We've got an order line opening up with vocational training centres, and I'd like you to design a robot arc-welding cell for them: a six-axis arm with wire feeder and torch, plus a two-axis positioner that tilts and turns the work. The centres run the cells themselves, all day, in a dusty shop with spatter about, and they pay for every repair. Trainees will run the arm into things. When they do, it should end in a small job for the centre's own technician. Reckon on 100 cells a year.

The arm carries 5 kg with its centre 150 mm ahead of the tool face, reaches at least 1.3 m from its waist axis to the wrist, and comes back to a taught point within 0.1 mm. The tool face is ISO 9409-1-40-4-M6. The positioner takes 200 kg, centred up to 100 mm above the table and 50 mm off its middle. The table must suit 400 mm fixtures and sit under 600 mm from the floor when level. Their fixtures use four M10 screws and two 10 mm dowels on a 190 mm circle. Keep 25 mm for fingers (ISO 13854) wherever the table's edge passes its supports. Welding runs up to 350 A, and none of that may wander through bearings or earth leads.

The arm has 750 x 1,250 mm of floor to stand on, and M16 floor anchors are fine. The centres install with a 200 kg shop crane, so no single lift above that. The controller and welding source are bought cabinets; the controller drives eight 200 V servo axes with 24 V brakes. We're a small machine builder with a foundry we buy from. Our mill takes nothing longer than about 600 mm, and the router takes longer pieces but only light cuts.

The designer's answer:

I start with what has to be held up. The arm's worst case is stretched out level, with 5 kg centred 150 mm ahead of the tool face. The positioner's is the table on edge with 200 kg on it. The third case is a trainee driving an axis to its end at full speed.

**An arm that hangs on one side**

I set the shoulder 170 mm ahead of the waist, the elbow 585 mm beyond it, and the wrist centre 665 mm along a forearm that runs 165 mm off the elbow axis. Stretched, that gives 170 + 585 + √(665² + 165²) = 1,440 mm.

I could move the elbow motor down to the shoulder and drive the elbow through a parallel link. The motor weighs 3.1 kg, so at 585 mm it costs 18 N m at the shoulder. That is too little to justify a link and more bearings, which would also cut into the elbow's 272 degrees. The motor stays on its joint.

The lower arm runs beside the turret, held on one side only. A fork would need a second bearing at each joint. The elbow housing brings the forearm back to the waist's plane, so the load stays close to the reducers.

With estimated masses, the shoulder holds (15 × 0.29 + 17 × 0.68 + 5 × 0.72 + 9 × 1.03 + 4 × 1.28 + 5 × 1.53) × 9.81 ≈ 410 N m. A 4.78 N m servo through 164:1 at 80 % gives 627 N m. The elbow needs about 135 N m, and 2.39 N m through 149:1 gives 285. The waist lifts nothing. It swings about 70 kg m², with the drive's own inertia counted in, and its peak of 930 N m reaches 148 degrees a second in about 0.2 s.

At the wrist, 5 kg at 262 mm from the bend axis makes 13 N m, and the bend drive gives 22. Forearm roll sees about 15 N m with the wrist bent square, against 31. At the flange, 5 kg carried 85 mm off axis makes 4.2 N m, against 12.8.

Waist, shoulder and elbow get single-stage cycloidal reducers, whose main bearings also carry the links. The three wrist axes get strain wave units with crossed rollers, which are light and short. Eight M10 screws on a 110 mm circle pass the shoulder's torque by friction: 55 N m of tightening gives about 27 kN each, and 0.15 × 8 × 27 × 0.055 ≈ 1.8 kN m, against a peak of 1.57. Scatter in tightening can eat that margin, and a stop adds the rotor's inertia. Both have to be worked out before release, with larger screws if the joint would slip.

The feeder sits on the elbow. On the floor it would save about 5 kg, or 35 N m at the shoulder, but it would have to push thin wire through metres of moving torch cable.

**Crashes that end in a small repair**

If the torch hits something, a collision sensor between it and the flange gives way and stops the drives. At the waist, a lug under the turret meets a soft 22 mm steel pin in the base. It yields at about 20 kN and should take the estimated 233 J in about 12 mm, or 233 / (20 − 6.4) ≈ 17 mm with the motor still pushing at its peak. The technician turns the waist to 90 degrees, sees the pin through a clear window and draws it out by its thread. A hard stop would pass the blow into the castings and the reducer.

Polyurethane buffers stop the shoulder and elbow. I estimate 30 kN at the rear shoulder buffer, 135 mm from the axis, so 4 kN m. The lower arm's box section, about 115 × 77 mm with 7 mm walls, has a modulus near 75,000 mm³. That is 54 MPa, perhaps 65 with its rounded edges, against a yield of about 165 for sand-cast A356-T6. But the buffer also bends the 7 mm wall that it strikes. That sum is still to be done, and the wall ribbed or thickened if it yields.

Bend gets two smaller buffers in the root of the fork. At 135 degrees the wrist would stand about 5 mm from the forearm and leave them no room, so it turns 120 each way. I estimate 7 J there, which squeezes a 15 mm buffer by about 4 mm.

Allowing 5 kN m at the floor, feet 480 mm apart across the plate pull about 5 kN each on their M16 anchors. The 640 × 1,130 × 25 mm plate lies on four levelling nuts.

**A table that carries the welding current**

Hung from one reducer, the 200 kg would load its bearings with 1,962 × 0.256 = 500 N m of overturning. I carry the cradle at both ends, and the far bearing takes about half the weight. Tilting needs 1,962 × √(0.2295² + 0.05²) = 461 N m, plus about 25 for the table, so the shoulder's motor and reducer serve again with 627. Turning needs 1,962 × 0.05 = 98 N m, and the drive gives 151.

The frame is 710 mm long over its uprights and won't go on the mill. The drive upright is therefore welded, faced and bored before it joins the bed. At the other end a self-aligning bearing sits in a housing that floats 2.5 mm each way until it is screwed tight with the cradle in place. The cradle is 375 mm long, so it is milled after welding.

A return lead clamped to the table would wind up as it turns. Two sprung copper-graphite shoes run on a milled track under it instead. Each is 32 mm square and takes 175 A, or 17 A/cm². Laminate separates the table from its steel hub, and bushes insulate the screws, so the shoes are the only way back.

**Making a hundred a year**

Hollow shapes with many bosses suit sand casting, since a hundred a year won't carry a die. The base is grey iron. The turret is ductile iron, because its lugs take the buffer blows. Lower arm, elbow housing and forearm are A356, as iron would weigh 2.7 times as much where the motors have to lift it. The lower arm is about 775 mm long, so it is bored on the router, which only aluminium allows. The castings get about 1.5 degrees of draft, and 2.5 mm of stock on most machined faces. The positioner's frame and cradle are welded from S235, most of it laser-cut. Hubs, pins and flanges are turned, and the wrist body is milled from a block.

Servos, reducers, belts, bearings, wire feed unit, torch, sensor, shoes and connectors are bought.

**Leads, assembly and service**

The arm's harness is three pieces, parted at plugs on the turret and under the elbow's rear cover, so a damaged length is replaced alone. It rises through a 44 mm tube in the waist and loops past shoulder and elbow in conduit. The leads of the last motor roll round a drum at the wrist and bend at 29 mm without twisting.

Base and turret are built up with the waist drive and set on the levelled plate. Shoulder drive, lower arm, elbow and forearm follow, then the wrist is built into the fork. The positioner arrives complete. Its tilt axis is screwed up from the outside, through an opening in the idler upright. Each axis has a pair of holes that a gauge pin passes only at zero, so a changed motor can be set again without instruments.

**Check against the brief**

- 5 kg at 150 mm: met on rated torque at all six arm axes.
- Reach: met, 1,440 mm.
- Return within 0.1 mm: to be tested. No axis has an encoder on its output. The waist gears' 0.1 mm of play alone comes to 0.1 / 60 / 49 × 1,440 = 0.05 mm at the wrist. The reducers' lost motion comes on top: one arc minute at the shoulder would be 0.37 mm. Their makers' figures must be added up first.
- 200 kg on the table: met on torque. The turn reducer's overturning load is still to be confirmed with its supplier.
- Table: met, 420 mm across and 525 mm high when level, with the fixture holes as given.
- 25 mm for fingers: met. A 460 mm table would leave exactly 25 at the upright plates, with nothing for paint and welding tolerance, and its lower edge would pass the tilt reducer's screw heads at about 19 mm. At 420 mm it still takes 400 mm fixtures, and leaves 45 mm at the plates and √(23² + 18.5²) ≈ 29.5 mm at the screw heads.
- 350 A: met on the ratings of torch and welding connectors, but on the shoes' 200 A each only while they share evenly. If one sticks, the other is overloaded, so they need a higher rating or a current monitor. The 50 mm² lead has to be checked against the duty cycle. Duty cycle, heating and insulation are to be tested.
- Tool face, M16 anchors and eight servo axes: met.
- Mill length: met, but for the floor plate. Floor plate, lower arm and positioner frame are longer than 600 mm, and none of them goes on the mill. The plate's ground pad and reamed holes don't suit the router either, so an outside shop has to be found for them.
- Floor space: met, 640 × 1,130 mm; the supply plug stands 3 mm past the plate.
- Lifts: met by estimate, with arm and positioner about 150 kg each and the plate about 140.
- Small repairs after a crash: met only in part. Torch, waist, shoulder, elbow and bend have something cheap that gives way, with the energies to be tested. Forearm roll, the flange and both positioner axes have no stops, only the controller's limits, and a blow on the arm itself still goes into castings and reducers. At the tilt axis the need is missed: it takes a buffer at each end of its travel, whose size and place have to be worked out, clear of the table's swing and of fingers. For roll and flange, it is open what an overrun does to leads and torch cable, and whether they need stops. I order the controller only with a stop that trips when a motor's torque jumps; whether it can do that is to be checked with its maker. What a blow then still costs the reducers has to be tested.
- All-day use in dust and spatter: to be tested, once the life of reducers, belts, moving leads and shoes is worked out.

One more weakness stays. With the arm swung far forward, the elbow can reach the floor plate at most waist angles before the arm even meets the front buffer. Zones set in the controller keep it out of there, and out of other clashes that take two axes together. As a stop for a small repair, the front buffer misses its need. Its lug must move, so that the lower arm stops before the elbow gets that low. The angle has to be worked out, and so has the lug's root, since it comes to stand ahead of the turret's web. Some reach near the floor will go.

**Costly crashes**

The model that follows has neither the moved front lug nor the tilt buffers. Both hold up its release, since the lug is cast with the turret and the positioner has to carry the buffers. The controller's torque stop must be in before the first cell is delivered.

design.py (build123d, millimetres) builds the pieces and their assembly, and ends with product, the parts list, where each made piece names the folder of its shop programs. Its other words: bodies: what moves as one, the first standing still; joins: how the copies of a body hold; joints: a tree, each at 0 in the pose drawn; couples: gears, screws, belts and cables; cables: drawn only; order: each copy with the way it comes from, and how far; show: about six seconds of the product at work; stands: false if it is held, hung or bolted down; mounted: what a wall, door or bench holds; carries: the load of its use; yearly: how many are made in a year; spec: the ratings, loads, sizes and flows of such a product; turn: leaves its place by turning; drives: what moves each axis; tools: tool points with their payload. Part 1 of 6:

FILE: design.py
"""Arc welding training cell: a six-axis arm on its floor plate, with wire feeder and torch, and a two-axis positioner."""

import math
from bisect import bisect
from collections import namedtuple
from functools import cache
from itertools import accumulate

from build123d import *


# ---------------------------------------------------------------- axes and pose
SHOULDER_X, SHOULDER_Z = 170, 535  # axis 2, from axis 1 and from the plate
ARM = 585  # axis 2 to axis 3
ELBOW_RISE = 165  # axis 3 to axis 4
FOREARM = 665  # axis 3 to the wrist centre, along axis 4
FLANGE_X = 112  # wrist centre to the tool face
TIP_X = 490  # wrist centre to the wire's tip, on axis 6
TABLE_GRIND = 0.5  # ground off the rolled plate of the table's work face
TILT_Z, TABLE_TOP = 395, 130 - TABLE_GRIND  # tilt axis over the floor; table over the tilt axis, midway between the uprights
SWING, LEAN, DIP, BEND, TILT = 26, 24, 20, 23, 20
ELBOW_BACK, ELBOW_FORWARD, BEND_RANGE = -187, 85, 120  # the ranges of axes 3 and 5, degrees
POSITIONER_AT, POSITIONER_TURN = (942, 601), -14
CYLINDER_AT = (-1160, 520)
FLOOR_PLUGS_AT = [(-1330, 455, -22), (-1420, 790, -25)]  # x, y and angle: where the robot cable and the welding lead go into their cabinets

STOCK, DRAFT = 2.5, 1.5  # machining stock and draft of the sand castings
FACE_CUT = 1  # taken off rolled plate where something bears on it
EDGE_BREAK = 0.5  # on the cut edges of the large pieces, where a hand meets them; small ones are tumbled
PLAY, WIDE_PLAY, TIGHT = 0.04, 0.12, 0.02  # on the diameter: a pilot in its H7 seat and in a milled one, a bearing in its N7 seat
PITCH = {3: 0.5, 4: 0.7, 5: 0.8, 6: 1, 8: 1.25, 10: 1.5, 12: 1.75, 16: 2, 20: 2.5}  # ISO 261, coarse
CLEAR = {3: 3.4, 4: 4.5, 5: 5.5, 6: 6.6, 8: 9, 10: 11, 12: 13.5, 16: 18, 20: 22}  # ISO 273, medium
HEAD = {3: 5.5, 4: 7, 5: 8.5, 6: 10, 8: 13, 10: 16, 12: 18, 16: 24}  # ISO 4762
SUNK_HEAD = 2.24  # ISO 10642, times the thread
WASHER = {8: (8.4, 16, 1.6), 10: (10.5, 20, 2)}  # ISO 7089, 300 HV
KEY = {8: (3, 1.2, 1.4), 14: (5, 2, 2.3), 19: (6, 2.5, 2.8), 22: (4, 1.5, 1.8), 30: (4, 1.5, 1.8)}  # DIN 6885: width, height over the shaft, depth in the hub
RING_GROOVE = {1.5: (2, 1.15), 2: (2.7, 1.5)}  # ISO 3601-2, face seal: width and depth for each cord, a quarter squeezed
DRILL_POINT, CORNER_GAP = 140, 0.5
# Each axis has a pair of reamed holes, one on each side of the joint, that a gauge pin passes only at the axis's zero
ZERO_PIN, WRIST_ZERO_PIN = 6, 4

WAYS = {"+Z": ((0, 0, 1), (1, 0, 0)), "-Z": ((0, 0, -1), (1, 0, 0)), "+Y": ((0, 1, 0), (1, 0, 0)), "-Y": ((0, -1, 0), (1, 0, 0)),
        "+X": ((1, 0, 0), (0, 1, 0)), "-X": ((-1, 0, 0), (0, -1, 0))}
Holes = namedtuple("Holes", "face at d depth kind through sink pitch")
Cut = namedtuple("Cut", "face rim top floor lead")


def facing(way, x=0, y=0, z=0):
    return Plane((x, y, z), x_dir=WAYS[way][1], z_dir=WAYS[way][0])


def polar(radius, angle):
    return radius * math.cos(math.radians(angle)), radius * math.sin(math.radians(angle))


def beside(angle, along, across):
    """So far along the radius at that angle, and so far anticlockwise from it."""
    cos, sin = polar(1, angle)
    return along * cos - across * sin, along * sin + across * cos


def ring(pcd, count, first=0):
    return [polar(pcd / 2, first + 360 * k / count) for k in range(count)]


def pairs(pcd, spread):
    """Four pairs of holes, one pair about each quarter of the circle."""
    return [polar(pcd / 2, 90 * k + side * spread) for k in range(4) for side in (-1, 1)]


def grid(dx, dy, x=0, y=0):
    return [(x + i * dx / 2, y + j * dy / 2) for i, j in ((-1, -1), (1, -1), (1, 1), (-1, 1))]


def oblong(width, height, r, x=0, y=0):
    """A rim: the circles (x, y, r) that a closed outline runs round, anticlockwise. A negative r is a hollow corner."""
    return [(u, v, r) for u, v in grid(width - 2 * r, height - 2 * r, x, y)]


def inset(rim, by):
    return [(x, y, r - by) for x, y, r in rim]


def drilled(face, at, d, depth, through=True, sink=None):
    return Holes(face, at, d, depth, "drill", through, sink, None)


def tapped(face, at, d, depth, through=False, pitch=None):
    return Holes(face, at, d, depth, "tap", through, None, pitch or PITCH[d])


def reamed(face, at, d, depth, through=True):
    return Holes(face, at, d, depth, "ream", through, None, None)


def countersunk(face, at, thread, depth):
    """For ISO 10642 screws, whose heads lie flush."""
    return Holes(face, at, CLEAR[thread], depth, "countersink", True, (SUNK_HEAD * thread, 0), None)


def seat(face, d, depth, lead=0.5, at=(0, 0)):
    return Cut(face, [(*at, d / 2)], 0, -depth, lead)


def flat(face, rim, stock=STOCK + 1):
    return Cut(face, rim, stock, 0, 0)


CENTRE = [(0, 0)]

# ---------------------------------------------------------------- bought drives
# AC servos: z = 0 is the flange's face and the shaft points to +z. The three lengths are stator, brake and encoder.
Servo = namedtuple("Servo", "frame corner pilot pcd bolt flange shaft reach lengths grams name")
SERVO_1500 = Servo(100, 135, 95, 115, 8, 10, 19, 55, (150, 48, 42), (3700, 1500, 900, 300), "AC servo 200 V 1.5 kW 4.78 N m")
SERVO_750 = Servo(80, 106, 70, 90, 5, 8, 19, 35, (85, 35, 30), (1700, 650, 600, 150), "AC servo 200 V 750 W 2.39 N m")
SERVO_400 = Servo(60, 80, 50, 70, 4, 7, 14, 30, (64, 28, 26), (850, 330, 400, 120), "AC servo 200 V 400 W 1.27 N m")
SERVO_150 = Servo(40, 52, 30, 46, 3, 6, 8, 25, (72, 28, 20), (430, 150, 170, 60), "AC servo 200 V 150 W 0.48 N m")
SERVO_100 = Servo(40, 52, 30, 46, 3, 6, 8, 25, (48, 24, 24), (300, 100, 170, 60), "AC servo 200 V 100 W 0.32 N m")
SERVO_PILOT = 3
SOCKET_PAD, PLUG_LENGTH = 6, 30
SOCKET_THREADS = (23, 17)  # keyed round connectors: M23 x 1 for power and brake, M17 x 1 for the encoder
LEAD_PAD, LEAD_SPREAD = 6, 3  # the 40 mm servos have flying leads instead, which leave a grommet on the encoder cap side by side, toward the flange

# Reducers: z = 0 is the face that the case sits on, and the output points to +z. All come sealed and greased but that of the waist,
# which shares its grease with the gears under it. Each output has a hole for the dowel that clocks its link.
# The cycloidal ones have a single stage: throw times pins is about 0.7 of the pin circle's radius.
Reducer = namedtuple("Reducer", "flange pilot out back thick front face case_bolt case_at out_bolt out_at thread hub bore pin pin_at throw name")
WAIST_RV = Reducer(240, 200, 180, 4, 22, 60, 70, 8, ring(222, 12)[1:], 10, ring(150, 8, 22.5), 0, 84, 56, 10, [(75, 0)], 1.2, "hollow cycloidal reducer 49:1, 490 N m")
LARGE_RV = Reducer(184, 156, 136, 25, 15, 38, 45, 8, ring(170, 12, 15), 10, ring(110, 8, 22.5), 19, 34, 0, 10, [(55, 0)], 0.3, "sealed single-stage cycloidal reducer 164:1, 630 N m")
SMALL_RV = Reducer(140, 116, 100, 22, 12, 32, 38, 6, ring(128, 12, 15), 8, ring(78, 8, 22.5), 16, 30, 0, 8, [(39, 0)], 0.25, "sealed single-stage cycloidal reducer 149:1, 290 N m")
ROLL_HD = Reducer(116, 96, 78, 24, 10, 24, 30, 5, ring(106, 8, 22.5), 6, ring(56, 6), 11, 38, 26, 6, [(0, 28)], 0, "sealed hollow strain wave reducer size 25, 50:1, 39 N m")
WRIST_HD = Reducer(76, 60, 48, 4, 8, 22, 28, 3, ring(68, 8, 22.5), 4, pairs(36, 17), 8, 16, 0, 3, [(10, 0)], 0, "sealed strain wave reducer size 17")
DOWEL_REACH = {3: 4, 6: 6, 8: 10, 10: 10}  # how far a dowel of each diameter goes into each of its two pieces
# A dowel beside a pilot is a diamond pin. Its round shank is pressed in, with the head's two lands across the radius: it clocks, and leaves the centring to the pilot
DIAMOND_PLAY, DIAMOND_LAND, DIAMOND_FLANK = 0.02, 1 / 6, 30  # the head under its hole; the width of a land, in diameters; the flanks' angle
DIAMOND_TIGHT = {3: 0.03, 6: 0.03, 8: 0.04, 10: 0.04}  # the shank over its H7 hole
LARGE_GAP, SMALL_GAP, TURN_GAP = 62, 44, 42  # from the reducer's seat to its motor's flange
PILOT_DEPTH = 4  # of an output flange in its link
# The output flanges of axes 2, 3, 7 and 8 have two grease ports, opposite each other: new grease goes in at the first and drives the old
# out at the second. An O-ring seals each against the link, and a way leads on through the link to a plug
GREASE_ANGLES, PORT_D, PORT_RING, PORT_THREAD = (135, 315), 5, 12, 8
WAIST_RATIO, LARGE_RATIO, SMALL_RATIO, ROLL_RATIO, BEND_RATIO, FLANGE_RATIO = 49, 164, 149, 50, 80, 50
BUMPER_D, BUMPER_H, BUMPER_STUD = 40, 40, 10  # the shoulder's two, struck on their ends


def servo_bolts(servo):
    return ring(servo.pcd, 4, 45)


def bell_bolts(unit):
    return ring((unit.pilot + unit.out) / 2, 4, 0)


def grease_port(unit, angle=GREASE_ANGLES[0]):
    return [polar(math.hypot(*unit.out_at[0]), angle)]


def grease_ports(unit):
    return [at for angle in GREASE_ANGLES for at in grease_port(unit, angle)]


def flange_hole(unit, angle):
    """One of the four spare holes in a case's flange, which the gauge pin passes."""
    return [polar(math.hypot(*unit.case_at[0]), angle)]


def dowel_hole(face, unit):
    return reamed(face, unit.pin_at, unit.pin, DOWEL_REACH[unit.pin], False)


# ---------------------------------------------------------------- floor plate
PLATE_X, PLATE_Y, PLATE_T, PLATE_TOP = 640, 1130, 25, 140
PLATE_RIM = oblong(PLATE_X, PLATE_Y, 5)
PAD_SQUARE, PAD_DEPTH = 374, 0.3  # ground flat under the base
FEET_AT = grid(480, 900)
BASE_BOLTS_AT = grid(304, 304)
BASE_DOWEL, BASE_DOWEL_REACH, BASE_DOWELS_AT, SLOT_PLAY, SLOT_TRAVEL = 12, 16, [(165, -118), (-165, 118)], 0.04, 1
PLATE_FACE = facing("+Z", z=PLATE_T)
FOOT_THREAD, FOOT_NUT = 20, (30, 18)  # the plate lies on four nuts, which level it; the caps clamp it to them
PLATE_HOLES = [drilled(PLATE_FACE, FEET_AT, CLEAR[FOOT_THREAD], PLATE_T), tapped(PLATE_FACE, BASE_BOLTS_AT, 16, PLATE_T, True), reamed(PLATE_FACE, BASE_DOWELS_AT, BASE_DOWEL, PLATE_T)]
FOOT_D, FOOT_SHOULDER, CAP_D, CAP_H = 40, 85, 72, 20
FOOT_TOP = PLATE_TOP + CAP_H
FOOT_RELIEF = (16, 6)  # diameter and length
# Turned profiles: (diameter, z) or (diameter, z, chamfer), from the lower end round the outside.
FOOT_PROFILE = [(0, 0), (FOOT_D, 0, 1), (FOOT_D, FOOT_SHOULDER, 1), (FOOT_RELIEF[0], FOOT_SHOULDER), (FOOT_RELIEF[0], FOOT_SHOULDER + FOOT_RELIEF[1]),
                (FOOT_THREAD, FOOT_SHOULDER + FOOT_RELIEF[1]), (FOOT_THREAD, FOOT_TOP, 2), (0, FOOT_TOP)]
FOOT_BAR_HOLE = drilled(facing("+Y", y=FOOT_D / 2, z=FOOT_SHOULDER - 20), CENTRE, 10, FOOT_D)  # for a tommy bar
FOOT_ANCHOR_TAP = tapped(facing("-Z"), CENTRE, 16, 28)  # screws down on an anchor stud in the floor
CAP_PROFILE = [(FOOT_THREAD, 0), (CAP_D, 0, 0.5), (CAP_D, CAP_H, 2), (FOOT_THREAD, CAP_H)]
CAP_HOOK_HOLE = drilled(facing("+Y", y=CAP_D / 2, z=CAP_H / 2 - 1), CENTRE, 6, 8, False)  # for a hook spanner

# ---------------------------------------------------------------- base and axis 1 (z from the plate)
BASE_SQUARE, BASE_FLANGE, BASE_PARTING, BASE_TOP, BASE_WALL = 370, 28, 24, 252, 8
DRUM_FOOT, DRUM_TOP, WELL_D = 364, 353, 252
BOX_FACE, BOX_WIDTH, BOX_TOP = -252, 190, 212
BOX_MID = (BASE_FLANGE + BOX_TOP) / 2 - 2
WAIST_SEAT, WAIST_FLOOR, WAIST_MOTOR_Z = 230, 202, 190
MODULE, PINION_TEETH, WHEEL_TEETH, BACKLASH = 1.5, 24, 80, 0.1
WAIST_MOTOR_X = MODULE * (PINION_TEETH + WHEEL_TEETH) / 2
SERVICE_HOLE = (130, [(WAIST_MOTOR_X, 0)])  # in the floor plate, for the screws of the waist motor
STOP_RADIUS, WAIST_PIN_D, WAIST_PIN_SUNK, WAIST_PIN_H, WAIST_BOSS_D = 145, 22, 40, 46, 54
WAIST_PIN_PROFILE = [(0, -WAIST_PIN_SUNK), (WAIST_PIN_D - PLAY, -WAIST_PIN_SUNK, 1), (WAIST_PIN_D - PLAY, WAIST_PIN_H, 1), (0, WAIST_PIN_H)]
WAIST_PIN_PULLER = tapped(facing("+Z", z=WAIST_PIN_H), CENTRE, 8, 10)
PIN_GROOVE_D, PIN_GROOVE_W, PIN_GROOVE_Z, PIN_SCREW_L = 20, 8, -24, 20
WAIST_ZERO_AT = polar(166, -65)
TUBE_D, TUBE_BORE, TUBE_FLANGE, TUBE_LENGTH = 50, 44, 72, 121
TUBE_BOLTS_AT = ring(62, 4, 45)
PANEL_W, PANEL_H, PANEL_T = 176, 164, 5
PANEL_BOLTS_AT = grid(160, 148)
PANEL_WINDOW = oblong(144, 132, 12)
# Feeder or welding return, encoders and servo power each have a shell of their own size, so that no plug fits another's socket.
FEEDER_SHELL, ENCODER_SHELL, POWER_SHELL = PANEL_SHELLS = (32, 25, 40)
PANEL_SOCKETS_AT, PANEL_EARTH_AT = [(-46, -42), (-4, -6), (42, -38)], (60, 40)
BOARD_W, BOARD_H, BOARD_T, BOARD_Y, STANDOFF = 90, 50, 1.6, 38, 12
BOARD_HOLES_AT, BOARD_PLUG, BOARD_CELL = grid(80, 40), (0, 17), (-26, -6)
CELL_HOLDER_AT = [(side * 23.25, BOARD_CELL[1] - side * 6) for side in (-1, 1)]  # Keystone 2460

BASE_SOLE = flat(facing("-Z"), oblong(BASE_SQUARE + 20, BASE_SQUARE + 20, 10))
BASE_CEILING = flat(facing("-Z", z=WAIST_MOTOR_Z), [(0, 0, 132)])
BASE_SEAT = flat(facing("+Z", z=WAIST_SEAT), [(0, 0, WAIST_RV.flange / 2 + 3)])
BASE_GEAR_ROOM = seat(facing("+Z", z=WAIST_SEAT), WAIST_RV.pilot, WAIST_SEAT - WAIST_FLOOR, 1)
# The gear room holds grease: O-rings close it at motor, tube, reducer case and carrier, and the threads in its floor are blind.
FLOOR_CORD, REDUCER_CORD, CASE_RING, CARRIER_RING = 1.5, 2, 204, 164
RING_W, RING_H = RING_GROOVE[FLOOR_CORD]
BASE_MOTOR_RECESS = seat(BASE_CEILING.face, SERVO_750.pilot + 2 * RING_W, RING_H, 0, (WAIST_MOTOR_X, 0))
BASE_TUBE_RECESS = seat(BASE_CEILING.face, TUBE_D + 2 * RING_W, RING_H, 0)
BASE_MOTOR_PILOT = seat(BASE_CEILING.face.offset(-RING_H), SERVO_750.pilot, WAIST_FLOOR - WAIST_MOTOR_Z - RING_H + 0.5, 0.3, (WAIST_MOTOR_X, 0))
BASE_TUBE_SEAT = seat(BASE_CEILING.face.offset(-RING_H), TUBE_D, WAIST_FLOOR - WAIST_MOTOR_Z - RING_H + 0.5, 0.3)
BASE_MOTOR_TAPS = tapped(facing("-Z", WAIST_MOTOR_X, 0, WAIST_MOTOR_Z), servo_bolts(SERVO_750), 5, 7.5)
BASE_TUBE_TAPS = tapped(BASE_CEILING.face, TUBE_BOLTS_AT, 4, 7.5)
# Grease is pumped in at the gear room's floor from the drum's far side, rises through the reducer, and drives air and old grease
# out at the top of the turret's skirt. Taper plugs shut both ports
GREASE_THREAD, GREASE_WAY, GREASE_PLUG_L, GREASE_IN_ANGLE, GREASE_OUT_ANGLE, GREASE_IN_RADIUS = 10, 6, 8, 105, 90, 178
GREASE_IN = Plane((*polar(GREASE_IN_RADIUS, GREASE_IN_ANGLE), WAIST_FLOOR + GREASE_WAY), x_dir=(0, 0, 1), z_dir=(*polar(1, GREASE_IN_ANGLE), 0))
BASE_GREASE_TAP = tapped(GREASE_IN, CENTRE, GREASE_THREAD, 12, pitch=1)
BASE_GREASE_WAY = drilled(GREASE_IN, CENTRE, GREASE_WAY, GREASE_IN_RADIUS - WAIST_RV.pilot / 2)
BASE_CASE_HOLES = drilled(BASE_CEILING.face, WAIST_RV.case_at, CLEAR[8], WAIST_SEAT - WAIST_MOTOR_Z)
BASE_BOLT_HOLES = drilled(facing("+Z", z=BASE_FLANGE), BASE_BOLTS_AT, CLEAR[16], BASE_FLANGE, sink=(26, 14))
BASE_CLAMP_HOLES = drilled(facing("+Z", z=BASE_FLANGE), grid(236, 330), CLEAR[8], BASE_FLANGE)  # hold it on the mill
# The first dowel places the base. The second only clocks it, in a slot that points at the first
BASE_DOWEL_HOLE = reamed(BASE_SOLE.face, [(x, -y) for x, y in BASE_DOWELS_AT[:1]], BASE_DOWEL, BASE_DOWEL_REACH, False)
BASE_DOWEL_SLOT = Cut(BASE_SOLE.face, [(x * k, -y * k, (BASE_DOWEL + SLOT_PLAY) / 2) for x, y in BASE_DOWELS_AT[1:] for side in (-1, 1) for k in [1 + side * SLOT_TRAVEL / math.hypot(x, y)]],
                      0, -BASE_DOWEL_REACH - 1, 0)
BASE_STOP_SPOT = flat(facing("+Z", -STOP_RADIUS, 0, BASE_TOP - 2), [(0, 0, 15)], 3)
BASE_STOP_HOLE = reamed(BASE_STOP_SPOT.face, CENTRE, WAIST_PIN_D, WAIST_PIN_SUNK, False)
BASE_PIN_TAP = tapped(facing("-X", -DRUM_TOP / 2 - 1, 0, BASE_STOP_SPOT.face.origin.Z + PIN_GROOVE_Z), CENTRE, 6, DRUM_TOP / 2 + 1 - STOP_RADIUS - WAIST_PIN_D / 2, True)
BASE_ZERO_HOLE = reamed(facing("+Z", z=BASE_TOP), [WAIST_ZERO_AT], ZERO_PIN, 5, False)
BASE_PANEL_FACE = flat(facing("-X", BOX_FACE, 0, BOX_MID), oblong(BOX_WIDTH + 20, BOX_TOP, 10), 7)
BASE_PANEL_TAPS = tapped(BASE_PANEL_FACE.face, PANEL_BOLTS_AT, 5, 10)

PINION_HUB, PINION_FACE, WHEEL_FACE, WHEEL_RECESS = 10, 20, 16, 3
PINION_Z, WHEEL_Z = WAIST_MOTOR_Z + 4, WAIST_FLOOR + 4
PINION_PROFILE = [(19, 0, 0.5), (31, 0, 0.5), (31, PINION_HUB), (MODULE * (PINION_TEETH + 2), PINION_HUB, 0.5), (MODULE * (PINION_TEETH + 2), PINION_HUB + PINION_FACE, 0.5),
                  (19, PINION_HUB + PINION_FACE, 0.5)]
PINION_SET_TAP = tapped(facing("-X", -15.5, 0, PINION_HUB / 2), CENTRE, 5, 7, True)
WHEEL_PROFILE = [(WAIST_RV.bore, 0, 0.5), (MODULE * (WHEEL_TEETH + 2), 0, 0.5), (MODULE * (WHEEL_TEETH + 2), WHEEL_FACE, 0.5), (WAIST_RV.hub, WHEEL_FACE, 0.5),
                 (WAIST_RV.hub, WHEEL_FACE - WHEEL_RECESS), (WAIST_RV.bore, WHEEL_FACE - WHEEL_RECESS)]
WHEEL_HOLES = drilled(facing("-Z"), ring(70, 6), CLEAR[5], WHEEL_FACE - WHEEL_RECESS, sink=(9.5, 5.5))
TUBE_PROFILE = [(TUBE_BORE, -4, 1), (TUBE_FLANGE, -4, 0.5), (TUBE_FLANGE, 0), (TUBE_D - PLAY, 0), (TUBE_D - PLAY, TUBE_LENGTH, 1), (TUBE_BORE, TUBE_LENGTH, 1)]
TUBE_HOLES = drilled(facing("-Z", z=-4), TUBE_BOLTS_AT, CLEAR[4], 4)
WAIST_SEAL = (65, 8)  # DIN 3760 50 x 65 x 8

# ---------------------------------------------------------------- turret (z from the plate, x toward the tool)
TURRET_SEAT = WAIST_SEAT + WAIST_RV.face
SKIRT_D, SKIRT_Z, TURRET_WALL, WEB_HALF = 376, 256, 8, 57
SKIRT_OUTSIDE = [(0, SKIRT_Z), (354, SKIRT_Z), (SKIRT_D, 259, 3), (SKIRT_D - 1, 272, 6), (356, 283, 20), (330, 308, 15), (296, 319, 30), (0, 332)]
SKIRT_INSIDE = [(0, 226), (344, 238), (354, SKIRT_Z), (354, 267, 4), (338, 278, 20), (314, 301, 10), (290, 310, 20), (204, 314, 5), (198, TURRET_SEAT - PILOT_DEPTH - STOCK, 2),
                (48, TURRET_SEAT - PILOT_DEPTH - STOCK), (48, 345), (0, 345)]
BARREL_D, BARREL_FAR, SHOULDER_SEAT = 206, 60, -62
WEB_FOOT = [(-172, 345, 20), (-178, 280, 14), (148, 314, 14), (SHOULDER_X, SHOULDER_Z, 99)]
WEB_NEAR = [*WEB_FOOT, (40, 497, -30), (-25, 440, 25), (-135, 395, -30)]
WEB_FAR = [*WEB_FOOT, (30, 488, -40), (-45, 415, 30), (-150, 395, -30)]
WEB_ROOM = [(-168, 341, 14), (100, 340, 12), (158, 350, 12), (190, 420, 12), (90, 440, 12), (-40, 410, 23), (-135, 395, -39)]
HOOD_RIM, HOOD_Y = [(-103, 296, 14), (120, 296, 14), (120, 368, 14), (30, 370, 16), (-98, 316, 14)], 122
HOOD_ROOM = [(-40, 334, 6), (120, 334, 6), (120, 368, 6), (30, 370, 8)]
EXIT_ANGLE, EXIT_RADIUS, EXIT_Z = -55, 112, 352  # where the harness leaves the turret
EXIT_FACE = Plane((*polar(EXIT_RADIUS, EXIT_ANGLE), EXIT_Z), x_dir=(0, 0, 1), z_dir=(*polar(1, EXIT_ANGLE), 0))
# The base harness is put in by the connector panel's window. Its socket passes the cable tube and this opening, and is then fixed in its plate.
HARNESS_SHELL, HARNESS_FLANGE, HARNESS_OPENING = 36, TUBE_BORE - 3, TUBE_BORE - 2
HARNESS_PLATE_RIM, HARNESS_PLATE_T, HARNESS_BOLTS_AT, HARNESS_NUT_H = oblong(50, 64, 7), 3, grid(38, 52), 5
HARNESS_PLATE_HOLES = [(CLEAR[4], HARNESS_BOLTS_AT), (HARNESS_SHELL + 0.4, CENTRE)]
# The shoulder's stop: two degrees past each end of the range, the lower arm's flank lands square on a buffer that a lug of the turret carries.
REAR_STOP, FRONT_STOP, SHOULDER_OVERRUN = -74, 155, 2  # the lower arm's angle when it meets each bumper
REAR_STOP_REACH, FRONT_STOP_REACH, ARM_HALF, BUMPER_Y = 135, 195, 58, -110  # where on its flank: along the arm, across it, and along axis 2
STOP_FACES = [Plane(Pos(SHOULDER_X, BUMPER_Y, SHOULDER_Z) * Rot(0, angle, 0) * Pos(side * (ARM_HALF + BUMPER_H), 0, reach) * Rot(0, -side * 90, 0))
              for side, angle, reach in ((-1, REAR_STOP, REAR_STOP_REACH), (1, FRONT_STOP, FRONT_STOP_REACH))]
STOP_LUG, STOP_LUG_Y, STOP_SPOT = oblong(48, 46, 6, 0, -18), 132, oblong(52, BUMPER_D + 6, 0)
STOP_LUGS = [[(p.X, p.Z, r) for x, z, r in STOP_LUG for p in [face.from_local_coords((x, 0, z))]] for face in STOP_FACES]
WAIST_LUG, WAIST_LUG_Z = oblong(48, 19, 3, STOP_RADIUS + 7), 280  # under the skirt; meets the waist's stop pin
ZERO_BOSS, ZERO_BOSS_TOP = (18, 48), 314
PIN_WINDOW_D, PIN_WINDOW_Z, PIN_WINDOW_RIM, PIN_WINDOW_T, PIN_WINDOW_BOLTS_AT = 44, 322, oblong(72, 52, 6), 3, ring(60, 2)  # on the far side
SLOPE_RIB, SLOPE_RIB_Y, HEEL_BOSS = [(-104, 394, 8), (-80, 385, 6), (-48, 444, 6)], 35, [(-174, 322, 13)]
LIFT_LUG_X, LIFT_LUG_TOP = 160, 655
HATCH_AT, HATCH_Y, HATCH_W, HATCH_H, HATCH_T = (20, 385), 60, 126, 80, 4
HATCH_BOLTS_AT, HATCH_GLAND_AT = grid(110, 64), (22, 0)
SPLIT_THREAD, SPLIT_SPREAD = 32, 6  # a split gland closes round a motor's two leads, and its hole passes their plugs

TURRET_SOLE = flat(facing("-Z", z=TURRET_SEAT - PILOT_DEPTH), [(0, 0, 102)])
TURRET_PILOT = seat(TURRET_SOLE.face, WAIST_RV.out, PILOT_DEPTH)
TURRET_SEAL_SEAT = seat(facing("-Z", z=TURRET_SEAT), WAIST_SEAL[0], WAIST_SEAL[1], 1)
TURRET_BORE = seat(TURRET_SEAL_SEAT.face, 54, 34, 0)
TURRET_OUT_TAPS = tapped(TURRET_SEAL_SEAT.face, WAIST_RV.out_at, 10, 17)
TURRET_DOWEL_HOLE = dowel_hole(TURRET_SEAL_SEAT.face, WAIST_RV)
TURRET_GREASE_TAP = tapped(facing("+Z", z=326), grease_port(WAIST_RV, GREASE_OUT_ANGLE), GREASE_THREAD, 12, pitch=1)
TURRET_GREASE_WAY = drilled(TURRET_GREASE_TAP.face, TURRET_GREASE_TAP.at, GREASE_WAY, TURRET_GREASE_TAP.face.origin.Z - TURRET_SEAT)
TURRET_WAIST_ZERO = reamed(facing("+Z", z=ZERO_BOSS_TOP), [WAIST_ZERO_AT], ZERO_PIN, 34)
TURRET_FACE = flat(facing("-Y", SHOULDER_X, SHOULDER_SEAT, SHOULDER_Z), [(0, 0, BARREL_D / 2 + 2)])
TURRET_CASE_SEAT = seat(TURRET_FACE.face, LARGE_RV.pilot, LARGE_RV.back + 2, 1)
TURRET_CASE_TAPS = tapped(TURRET_FACE.face, LARGE_RV.case_at, 8, 18)
TURRET_SHOULDER_ZERO = reamed(TURRET_FACE.face, flange_hole(LARGE_RV, -90), ZERO_PIN, 10, False)
TURRET_MOTOR_FACE = flat(facing("+Y", SHOULDER_X, SHOULDER_SEAT + LARGE_GAP, SHOULDER_Z), [(0, 0, 71)])
TURRET_MOTOR_PILOT = seat(TURRET_MOTOR_FACE.face, SERVO_1500.pilot, 17)
TURRET_MOTOR_TAPS = tapped(TURRET_MOTOR_FACE.face, servo_bolts(SERVO_1500), 8, 16, True)
TURRET_HATCH_FACE = flat(facing("+Y", HATCH_AT[0], HATCH_Y, HATCH_AT[1]), oblong(HATCH_W + 12, HATCH_H + 10, 12))
TURRET_HATCH_TAPS = tapped(TURRET_HATCH_FACE.face, HATCH_BOLTS_AT, 5, 12, True)
TURRET_STOP_SPOT, TURRET_FRONT_SPOT = [flat(face, STOP_SPOT) for face in STOP_FACES]
TURRET_STOP_TAP, TURRET_FRONT_TAP = [tapped(face, CENTRE, 8, 13) for face in STOP_FACES]
TURRET_LIFT_FACE = flat(facing("+Z", LIFT_LUG_X, 0, LIFT_LUG_TOP - 2), oblong(44, 40, 0))
TURRET_LIFT_TAP = tapped(TURRET_LIFT_FACE.face, CENTRE, 12, 20)  # for an eye bolt
TURRET_EXIT_SPOT = flat(EXIT_FACE.offset(-1.5), inset(HARNESS_PLATE_RIM, -1), 5)
TURRET_EXIT = seat(TURRET_EXIT_SPOT.face, HARNESS_OPENING, 11.5)
TURRET_EXIT_TAPS = tapped(TURRET_EXIT_SPOT.face, HARNESS_BOLTS_AT, 4, 10.5, True)
TURRET_WINDOW_FACE = flat(facing("+Z", 0, STOP_RADIUS, PIN_WINDOW_Z), oblong(90, 60, 0, 0, 2))
TURRET_WINDOW = seat(facing("-Z", 0, STOP_RADIUS, WAIST_LUG_Z), PIN_WINDOW_D, PIN_WINDOW_Z + STOCK - WAIST_LUG_Z, 0)
TURRET_WINDOW_TAPS = tapped(TURRET_WINDOW_FACE.face, PIN_WINDOW_BOLTS_AT, 4, 8.5)

# ---------------------------------------------------------------- lower arm (origin on axis 2, z along the arm)
ARM_PARTING, ARM_INNER, ARM_OUTER, ARM_WALL = -104, -88, -165, 7
# Slices of the outer half: y, shoulder radius, half width of the waist, elbow radius.
ARM_SLICES = [(ARM_PARTING, 106, ARM_HALF, 84), (-114, 105.6, 57.7, 83.7), (-124, 105, 57.4, 83.3), (-134, 103.5, 57, 82.5), (-143, 101, 56.5, 81),
              (-151, 97.5, 55.5, 78.5), (-157, 93.5, 53.5, 75), (-162, 88.5, 50, 70.5), (ARM_OUTER, 83, 45, 66)]
ELBOW_SEAT = -66
SHOULDER_OUT, ELBOW_OUT = SHOULDER_SEAT - LARGE_RV.face, ELBOW_SEAT - SMALL_RV.face
HUB_FLOOR, HUB_COVER_T = -131, 2
SHOULDER_COVER_D, ELBOW_COVER_D = 146, 110
SHOULDER_SCOOP = [(0, 0, 76), (0, 125, 19)]
ELBOW_RECESS = [(0, ARM, 60)]
ELBOW_SCOOP = [(0, ARM - 98, 23), (0, ARM - 170, 19)]
TUNNEL = (108, ARM - 86)
SHOULDER_COVER_AT, ELBOW_COVER_AT = ring(126, 4), ring(94, 4)
# The elbow's stop: one degree past each end of the range, a lug of the housing meets the end of a buffer on the arm's inner side. The 49 J
# of forearm, rated load and rotor at full speed squeeze the buffer by 7.5 mm (4.5 degrees) at 13 kN, which is 50 MPa in the lug
ELBOW_BUMPER, ELBOW_BUMPER_R, ELBOW_BUMPER_Y, ELBOW_BUMPER_ANGLE, ELBOW_OVERRUN = 25, 98, -75, 27, 1  # the angle is from the arm's middle
ELBOW_LUG_TOP, LUG_CORNER, LUG_CUTTER = SHOULDER_SEAT - 4, 3, 10  # level with the shoulder's rim, so that the arm lies flat on the router


def stop_lug(middle, spread, inner, outer):
    """The rim of a cast lug whose two flanks stand half a buffer inside the radii at that spread."""
    across = ELBOW_BUMPER / 2 - STOCK + LUG_CORNER
    return [(*beside(middle + side * spread, along, -side * across), LUG_CORNER) for side, along in ((-1, inner), (-1, outer), (1, outer), (1, inner))]


def stop_flanks(face, middle, spread, outer, height):
    across = (ELBOW_BUMPER - LUG_CUTTER) / 2
    return [flat(face, [(*beside(middle + side * spread, along, -side * across), LUG_CUTTER / 2) for along in (ELBOW_BUMPER_R - 13, outer)], height) for side in (-1, 1)]


ELBOW_LUG = stop_lug(90, ELBOW_BUMPER_ANGLE, 76, 110)
ELBOW_LUG.insert(2, (0, 111, LUG_CORNER))
# A holder in each mouth of the tunnel keeps the conduit off the casting's edges, and turns it outward into its loop.
HOLDER_Y, HOLDER_LEAN, HOLDER_FOOT = -146, 45, 6
HOLDERS_Z = (SHOULDER_SCOOP[1][1], ELBOW_SCOOP[1][1])

ARM_SHOULDER_PILOT = seat(facing("+Y", y=SHOULDER_OUT + PILOT_DEPTH + 1), LARGE_RV.out, PILOT_DEPTH + 1)
ARM_ELBOW_PILOT = seat(facing("+Y", y=ELBOW_OUT + PILOT_DEPTH, z=ARM), SMALL_RV.out, PILOT_DEPTH)
ARM_SHOULDER_FLOOR = flat(facing("-Y", y=HUB_FLOOR), [(0, 0, SHOULDER_COVER_D / 2 + 1)])
ARM_ELBOW_FLOOR = flat(facing("-Y", y=HUB_FLOOR, z=ARM), [(0, 0, ELBOW_COVER_D / 2 + 1)])
ARM_SHOULDER_HOLES = drilled(ARM_SHOULDER_FLOOR.face, LARGE_RV.out_at, CLEAR[10], SHOULDER_OUT - HUB_FLOOR, sink=(21.5, 12.5))
ARM_ELBOW_HOLES = drilled(ARM_ELBOW_FLOOR.face, SMALL_RV.out_at, CLEAR[8], ELBOW_OUT - HUB_FLOOR, sink=(17, 11.5))
ARM_SHOULDER_PORT = tapped(ARM_SHOULDER_FLOOR.face, grease_port(LARGE_RV), 10, SHOULDER_OUT - HUB_FLOOR, True)
ARM_ELBOW_PORT = tapped(ARM_ELBOW_FLOOR.face, grease_port(SMALL_RV), 10, ELBOW_OUT - HUB_FLOOR, True)
ARM_OUTLETS = [tapped(floor.face, grease_port(unit, GREASE_ANGLES[1]), PORT_THREAD, 12, pitch=1) for floor, unit in ((ARM_SHOULDER_FLOOR, LARGE_RV), (ARM_ELBOW_FLOOR, SMALL_RV))]
ARM_OUTLET_WAYS = [drilled(outlet.face, outlet.at, PORT_D, out - HUB_FLOOR) for outlet, out in zip(ARM_OUTLETS, (SHOULDER_OUT, ELBOW_OUT))]
ARM_CLAMP_HOLES = drilled(facing("-Y", y=ARM_OUTER), [(0, 82), (0, ARM - 66)], CLEAR[6], ELBOW_OUT + PILOT_DEPTH - ARM_OUTER)  # hold it on the router
ARM_BUMPER_SEATS = stop_flanks(facing("+Y", y=ARM_INNER, z=ARM), 90, ELBOW_BUMPER_ANGLE, 116, ELBOW_LUG_TOP - ARM_INNER)
ARM_BUMPER_TAPS = [tapped(Plane(Pos(0, ELBOW_BUMPER_Y, ARM) * Rot(0, side * ELBOW_BUMPER_ANGLE, 0) * facing(way, side * ELBOW_BUMPER / 2, 0, -ELBOW_BUMPER_R).location), CENTRE, 8, 13)
                   for way, side in (("+X", -1), ("-X", 1))]
ARM_SHOULDER_TAPS = tapped(ARM_SHOULDER_FLOOR.face, SHOULDER_COVER_AT, 4, 10)
ARM_ELBOW_TAPS = tapped(ARM_ELBOW_FLOOR.face, ELBOW_COVER_AT, 4, 10)
ARM_DOWELS = [drilled(face, unit.pin_at, unit.pin, DOWEL_REACH[unit.pin] + 1)  # reamed H7 to the drill's cone
              for face, unit in ((facing("+Y", y=SHOULDER_OUT), LARGE_RV), (facing("+Y", y=ELBOW_OUT, z=ARM), SMALL_RV))]
ARM_SHOULDER_ZERO = reamed(ARM_SHOULDER_PILOT.face, flange_hole(LARGE_RV, 90), ZERO_PIN, ARM_SHOULDER_PILOT.face.origin.Y - ARM_OUTER)
ARM_ELBOW_ZERO = reamed(ARM_ELBOW_PILOT.face, flange_hole(SMALL_RV, -90), ZERO_PIN, ARM_ELBOW_PILOT.face.origin.Y - ARM_OUTER)
ARM_HOLDER_TAPS = tapped(facing("-Y", y=ARM_INNER - ARM_WALL), [(0, z) for z in HOLDERS_Z], 5, ARM_WALL, True)

# ---------------------------------------------------------------- elbow housing and axis 4 (origin on axis 3, x along the forearm)
HOUSING_REAR, NOSE_END, NOSE_D, HOUSING_WALL = -70, 224, 148, 6.5
# Rows about axis 4: x, half width, half height, fullness.
HOUSING_ROWS = [(HOUSING_REAR - STOCK, 73, 73, 2), (-20, 76, 77, 2.1), (30, 75, 77, 2.3), (70, 72, 76, 3.2), (150, 72, 76, 3.4), (172, 70, 73, 3.1), (186, 58, 60, 2.6)]
NECK_RIM, NECK_NEAR, NECK_FAR = [(0, 0, 80), (136, -10, -50), (155, 108, 20), (-42, 125, 24)], 60, 24
NECK_ROOM = [(94, 54, 8), (140, 112, 10), (45, 112, 15)]
SIDE_PAD, SIDE_PAD_Y = oblong(112, 136, 20, 114, 160), -85
# Gland and conduit fitting stand so far forward, and the fitting's flange so low, that the lower arm is clear of them with its buffer squeezed
CONDUIT_AT, SENSOR_GLAND_AT, CONDUIT_SPOT_Y, SIDE_PAD_WALL = (114, 135), (115, 186), -81, 12
# The arm's harness is threaded through the lower arm from the shoulder. Junction socket and motor plugs pass this opening, and the fitting's halves close round the conduit.
CONDUIT_OPENING, CONDUIT_FLANGE, CONDUIT_FLANGE_T, CONDUIT_BOLTS_AT = 40, oblong(60, 60, 9), 5, grid(48, 48)
MOTOR_GLAND_AT, SUMP_PLUG_AT = (109, 146), (106, 68)
LEAD_CLAMP_X, LEAD_CLAMP_Y = -25, 80  # on the far side; it takes the pull of welding lead and gas hose off the feeder
TRAY_Z, TRAY_PADS_X, TRAY_BOLT_Y = 248, (-25, 165), 22
ELBOW_STOP_ANGLE = 90 + (ELBOW_BACK + ELBOW_FORWARD) / 2
ELBOW_STOP_SPREAD = 180 - (ELBOW_FORWARD - ELBOW_BACK) / 2 - ELBOW_OVERRUN - ELBOW_BUMPER_ANGLE
ELBOW_STOP = stop_lug(ELBOW_STOP_ANGLE, ELBOW_STOP_SPREAD, 87, 108)
ROLL_SEAT = 199
ROLL_OUT = ROLL_SEAT + ROLL_HD.face
ROLL_OFFSET, ROLL_PLATE_T, ROLL_PLATE_D, ROLL_REGISTER = 43, 10, 146, 137  # 205-5M belt
# A fixed sleeve keeps the leads off the roll shaft. It is glued into the roll plate, and a web of the housing carries its front end
SLEEVE_D, SLEEVE_WALL, SLEEVE_PLAY, SLEEVE_WEB = 42, 1, 0.3, (ROLL_SEAT - ROLL_HD.back - 11, ROLL_SEAT - ROLL_HD.back - 4)
ROLL_PLATE_BOLTS_AT, REAR_COVER_AT = ring(120, 4, 45), ring(120, 2)
REGISTER_RELIEF = 0.3  # under the roll plate's spigot, so that the plate bears on its rim alone

HOUSING_FACE = flat(facing("-Y", y=ELBOW_SEAT), [(0, 0, 81)])
HOUSING_CASE_SEAT = seat(HOUSING_FACE.face, SMALL_RV.pilot, SMALL_RV.back + 2, 1)
HOUSING_CASE_TAPS = tapped(HOUSING_FACE.face, SMALL_RV.case_at, 6, 16)
HOUSING_ELBOW_ZERO = reamed(HOUSING_FACE.face, flange_hole(SMALL_RV, 90), ZERO_PIN, 10, False)
HOUSING_STOP_FLANKS = stop_flanks(facing("-Y", y=-NECK_NEAR - 1), ELBOW_STOP_ANGLE, ELBOW_STOP_SPREAD, 111, -SIDE_PAD_Y - NECK_NEAR - 1)
HOUSING_SUMP_TAP = tapped(facing("-Y", y=-NECK_NEAR), [SUMP_PLUG_AT], PORT_THREAD, 8, True, 1)
HOUSING_CONDUIT_SPOT = flat(facing("-Y", CONDUIT_AT[0], CONDUIT_SPOT_Y, CONDUIT_AT[1]), inset(CONDUIT_FLANGE, -1), 5)
HOUSING_CONDUIT_HOLE = seat(HOUSING_CONDUIT_SPOT.face, CONDUIT_OPENING, 10)
HOUSING_CONDUIT_TAPS = tapped(HOUSING_CONDUIT_SPOT.face, CONDUIT_BOLTS_AT, 4, SIDE_PAD_Y + SIDE_PAD_WALL - CONDUIT_SPOT_Y, True)
HOUSING_GLAND_SPOT = flat(facing("-Y", SENSOR_GLAND_AT[0], SIDE_PAD_Y + 2, SENSOR_GLAND_AT[1]), [(0, 0, 13)], 3)
HOUSING_GLAND_TAP = tapped(HOUSING_GLAND_SPOT.face, CENTRE, 16, SIDE_PAD_WALL - 2, True, 1.5)
HOUSING_MOTOR_FACE = flat(facing("+Y", y=ELBOW_SEAT + SMALL_GAP), [(0, 0, 55)])
HOUSING_MOTOR_PILOT = seat(HOUSING_MOTOR_FACE.face, SERVO_750.pilot, 15)
HOUSING_MOTOR_TAPS = tapped(HOUSING_MOTOR_FACE.face, servo_bolts(SERVO_750), 5, 14, True)
HOUSING_LEAD_FACE = flat(facing("+Y", MOTOR_GLAND_AT[0], 77, MOTOR_GLAND_AT[1]), [(0, 0, 27)])
HOUSING_LEAD_TAP = tapped(HOUSING_LEAD_FACE.face, CENTRE, SPLIT_THREAD, 16, True, 1.5)
HOUSING_CLAMP_FACE = flat(facing("+Y", LEAD_CLAMP_X, LEAD_CLAMP_Y, ELBOW_RISE), [(0, 0, 20)])
HOUSING_CLAMP_TAP = tapped(HOUSING_CLAMP_FACE.face, CENTRE, 6, 13, True)
HOUSING_NOSE_FACE = flat(facing("+X", NOSE_END, 0, ELBOW_RISE), [(0, 0, NOSE_D / 2 + 3)], 7)
HOUSING_NOSE_BORE = seat(HOUSING_NOSE_FACE.face, ROLL_HD.flange + 4, NOSE_END - ROLL_SEAT)
ROLL_ZERO_AT = [(0, -67)]
HOUSING_ROLL_ZERO = reamed(HOUSING_NOSE_FACE.face, ROLL_ZERO_AT, ZERO_PIN, 10, False)
HOUSING_ROLL_SEAT = seat(facing("+X", ROLL_SEAT, 0, ELBOW_RISE), ROLL_HD.pilot, ROLL_HD.back + 2, 1)
HOUSING_ROLL_TAPS = tapped(HOUSING_ROLL_SEAT.face, ROLL_HD.case_at, 5, 13)
HOUSING_SLEEVE_SEAT = seat(facing("+X", SLEEVE_WEB[1], 0, ELBOW_RISE), SLEEVE_D + SLEEVE_PLAY, SLEEVE_WEB[1] - SLEEVE_WEB[0] + 1, 0)
HOUSING_REAR_FACE = flat(facing("-X", HOUSING_REAR, 0, ELBOW_RISE), [(0, 0, 77)], 7)
HOUSING_REGISTER = seat(HOUSING_REAR_FACE.face, ROLL_REGISTER, 2 + REGISTER_RELIEF)
HOUSING_SLIDE_ROOM = Cut(HOUSING_REAR_FACE.face, [(x, y - ROLL_OFFSET, 6.5) for x, y in servo_bolts(SERVO_150)[2:]], HOUSING_REGISTER.floor, -20, 0)
HOUSING_REAR_TAPS = tapped(HOUSING_REAR_FACE.face.offset(HOUSING_REGISTER.floor), ROLL_PLATE_BOLTS_AT, 5, 12)
HOUSING_PADS = [flat(facing("+Z", x, 0, TRAY_Z), oblong(36, 84, 10)) for x in TRAY_PADS_X]
HOUSING_PAD_TAPS = [tapped(pad.face, [(0, -TRAY_BOLT_Y), (0, TRAY_BOLT_Y)], 6, 11) for pad in HOUSING_PADS]

# Roll plate, rear cover and drive shaft: z points to the rear, from the housing's rear face.
ROLL_BEARING, ROLL_BEARING_Z = (30, 42, 7), 1  # 6806
ROLL_PLATE_PROFILE = [(SLEEVE_D + SLEEVE_PLAY, -2, 0.5), (ROLL_REGISTER - WIDE_PLAY, -2, 0.5), (ROLL_REGISTER - WIDE_PLAY, 0), (ROLL_PLATE_D, 0, 0.5), (ROLL_PLATE_D, ROLL_PLATE_T, 0.5),
                      (38, ROLL_PLATE_T), (38, ROLL_BEARING_Z + ROLL_BEARING[2]), (ROLL_BEARING[1] - TIGHT, ROLL_BEARING_Z + ROLL_BEARING[2]),
                      (ROLL_BEARING[1] - TIGHT, ROLL_BEARING_Z + 0.5), (SLEEVE_D + SLEEVE_PLAY, ROLL_BEARING_Z)]
SLEEVE_L = ROLL_SEAT - ROLL_HD.back - 1 - HOUSING_REAR + ROLL_BEARING_Z
ROLL_PLATE_FACE = facing("+Z", z=ROLL_PLATE_T)
ROLL_PLATE_HOLES = drilled(ROLL_PLATE_FACE, ROLL_PLATE_BOLTS_AT, CLEAR[5], ROLL_PLATE_T + 2)
ROLL_PLATE_TAPS = tapped(ROLL_PLATE_FACE, REAR_COVER_AT, 5, ROLL_PLATE_T + 2, True)
# All leads of axes 4 to 6 are plugged outside the plate, under the rear cover. The harness's socket is drawn out through its window,
# and the roll motor's leads and the earth core through a hole, before the plate is screwed on
JUNCTION_Y, JUNCTION_RIM, JUNCTION_WAYS_X, JUNCTION_PLUG, ROLL_LEADS_AT = 46, oblong(42, 14, 3), (13.5, 0, -13.5), (12, 10, 18), (38, -4)

JUNCTION_CODES, JUNCTION_RIB = (3, 0, -3), (1.6, 2, 10)  # each way has its rib in another place, so that it takes its own plug only
ROLL_PLATE_WINDOW = Cut(facing("+Z", 0, JUNCTION_Y, ROLL_PLATE_T), inset(JUNCTION_RIM, -0.5), 0, -ROLL_PLATE_T - 3, 0)
ROLL_PLATE_JUNCTION_TAPS = tapped(ROLL_PLATE_WINDOW.face, ring(52, 2), 3, ROLL_PLATE_T + 2, True)
ROLL_PLATE_LEADS = seat(ROLL_PLATE_FACE, 20, ROLL_PLATE_T + 3, 0.5, ROLL_LEADS_AT)
ROLL_PLATE_EARTH_TAP = tapped(ROLL_PLATE_FACE, [(40, 30)], 5, ROLL_PLATE_T + 2, True)
# The roll motor, with its pulley, sits on a slide behind the plate. Pushed in, it leaves the belt 2.6 mm slack, and the large pulley goes into the belt
# with its open end first. The slide is then drawn out until the belt is taut, and clamped by four screws that stand clear of belt and pulleys
SLIDE_IN, SLIDE_OUT, SLIDE_T, SLIDE_BOLTS_AT = 1.5, 1, 4, grid(56, 22, 0, 6)
SLIDE_RIM = [*[(x, y, 5) for x, y in (*servo_bolts(SERVO_150)[2:], *SLIDE_BOLTS_AT[1:3])], (0, ROLL_OFFSET, -SLEEVE_D / 2 - SLIDE_IN - 1), *[(x, y, 5) for x, y in SLIDE_BOLTS_AT[::-3]]]
SLIDE_FACE, SLIDE_PILOT = facing("+Z", z=SLIDE_T), (SERVO_150.pilot + 0.3, CENTRE)
SLIDE_MOTOR_HOLES = countersunk(SLIDE_FACE, servo_bolts(SERVO_150), 3, SLIDE_T)
SLIDE_TAPS = tapped(SLIDE_FACE, SLIDE_BOLTS_AT, 4, SLIDE_T, True)
ROLL_PLATE_PULLEY_SLOT, *ROLL_PLATE_SLOTS = [Cut(ROLL_PLATE_FACE, [(x, y - ROLL_OFFSET + shift, d / 2) for shift in (-SLIDE_OUT, SLIDE_IN)], 0, -ROLL_PLATE_T - 3, 0)
                                             for d, places in ((33, CENTRE), (CLEAR[4], SLIDE_BOLTS_AT)) for x, y in places]
ROLL_MOTOR_Z = -2 - SLIDE_T
BELT_PITCH, BELT_WIDTH, BELT_BACK, PULLEY_W, PULLEY_FLANGE = 5, 9, 1.7, 12.5, 3  # HTD 5M
GROOVE_DEPTH, GROOVE_R, GROOVE_TIP, GROOVE_FLANK = 2.16, 1.56, 0.48, 7  # the 5M groove of JB/T 7512.2: depth, radii of floor and tip, lean of the flank
MOTOR_TEETH, ROLL_TEETH, BEND_TEETH = 18, 29, 20
MOTOR_HUB, ROLL_HUB = (20, 6, 3), (42, 8, 4)  # beyond the flange, off the belt's track: diameter, length, set screw
ROLL_PULLEY_Z = ROLL_PLATE_T + 1.5
GUARD_BEARING = (20, 27, 4)  # 6704, in the shaft's tail; it keeps the guard tube off the spinning shaft
SHAFT_TAIL, SHAFT_NOSE, SHAFT_BORE = ROLL_PULLEY_Z + PULLEY_W + ROLL_HUB[1] + GUARD_BEARING[2] + 1, HOUSING_REAR - ROLL_SEAT - 4, 24
SHAFT_END_ROOM = 1  # the bearing in the plate locates the shaft; its keyed nose slides in the wave generator, and its step stands off the hub
SHAFT_STEP = HOUSING_REAR - ROLL_SEAT + ROLL_HD.back + 2 + SHAFT_END_ROOM
SHAFT_PROFILE = [(SHAFT_BORE, SHAFT_NOSE), (30 - PLAY, SHAFT_NOSE, 0.5), (30 - PLAY, SHAFT_STEP), (33, SHAFT_STEP), (33, ROLL_BEARING_Z), (30.01, ROLL_BEARING_Z), (30.01, ROLL_BEARING_Z + 8),
                 (30 - PLAY, ROLL_BEARING_Z + 9), (30 - PLAY, SHAFT_TAIL, 0.5), (GUARD_BEARING[1] - TIGHT, SHAFT_TAIL, 0.3), (GUARD_BEARING[1] - TIGHT, SHAFT_TAIL - GUARD_BEARING[2]),
                 (SHAFT_BORE, SHAFT_TAIL - GUARD_BEARING[2])]
SHAFT_KEY_Z, SHAFT_KEY_LENGTH = SHAFT_NOSE + 14, 20
SHAFT_KEYWAY = Cut(facing("+X", 15, 0, SHAFT_KEY_Z), [(0, side * (SHAFT_KEY_LENGTH - 4) / 2, 2) for side in (-1, 1)], 1, -1.5, 0)
SHAFT_FLAT = Cut(facing("+X", 15, 0, ROLL_PULLEY_Z + PULLEY_W + ROLL_HUB[1] / 2), oblong(24, 7, 3), 1, -0.5, 0)
# The guard tube is pressed into the roll flange's hub, against a lip, and its tail slides in the bearing; z runs forward from the tail.
GUARD_D, GUARD_BORE, GUARD_TAIL, GUARD_SEAT_D, GUARD_SEAT_L, GUARD_HUB_D = 22, 18, HOUSING_REAR - SHAFT_TAIL - 2, 21.5, 26, 32
GUARD_L = ROLL_OUT + GUARD_SEAT_L - GUARD_TAIL
GUARD_PROFILE = [(GUARD_BORE, 0, 0.3), (GUARD_BEARING[0] - 0.02, 0, 0.3), (GUARD_BEARING[0] - 0.02, 10), (GUARD_D, 12), (GUARD_D, GUARD_L - GUARD_SEAT_L - 3),
                 (GUARD_SEAT_D + 0.05, GUARD_L - GUARD_SEAT_L - 2), (GUARD_SEAT_D + 0.05, GUARD_L, 0.5), (GUARD_BORE, GUARD_L, 0.3)]
REAR_COVER_H, REAR_COVER_WALL = 64, 4.5
REAR_COVER_OUTSIDE = [(0, -STOCK), (ROLL_PLATE_D + 0.2, -STOCK), (140, 22, 80), (118, REAR_COVER_H - 2, 9), (0, REAR_COVER_H)]
REAR_COVER_INSIDE = [(0, -STOCK), (ROLL_PLATE_D - 9, -STOCK), (131, 21, 76), (111, REAR_COVER_H - 6.5, 5), (0, REAR_COVER_H - REAR_COVER_WALL)]
REAR_COVER_FACE = flat(facing("-Z"), [(0, 0, ROLL_PLATE_D / 2 + 3)])
REAR_COVER_FOOT = 14
REAR_COVER_NOTCHES = [Cut(facing("+Z", z=REAR_COVER_H), [(x, y, 6.5), (1.3 * x, y, 6.5)], 0, REAR_COVER_FOOT - REAR_COVER_H, 0) for x, y in REAR_COVER_AT]
REAR_COVER_HOLES = drilled(facing("+Z", z=REAR_COVER_FOOT), REAR_COVER_AT, CLEAR[5], REAR_COVER_FOOT)

ROLL_FLANGE_D, ROLL_FLANGE_T, FOREARM_SPIGOT = 146, 6, 86  # z = 0 on the reducer's output face
ROLL_FLANGE_TOP = GUARD_SEAT_L + 2
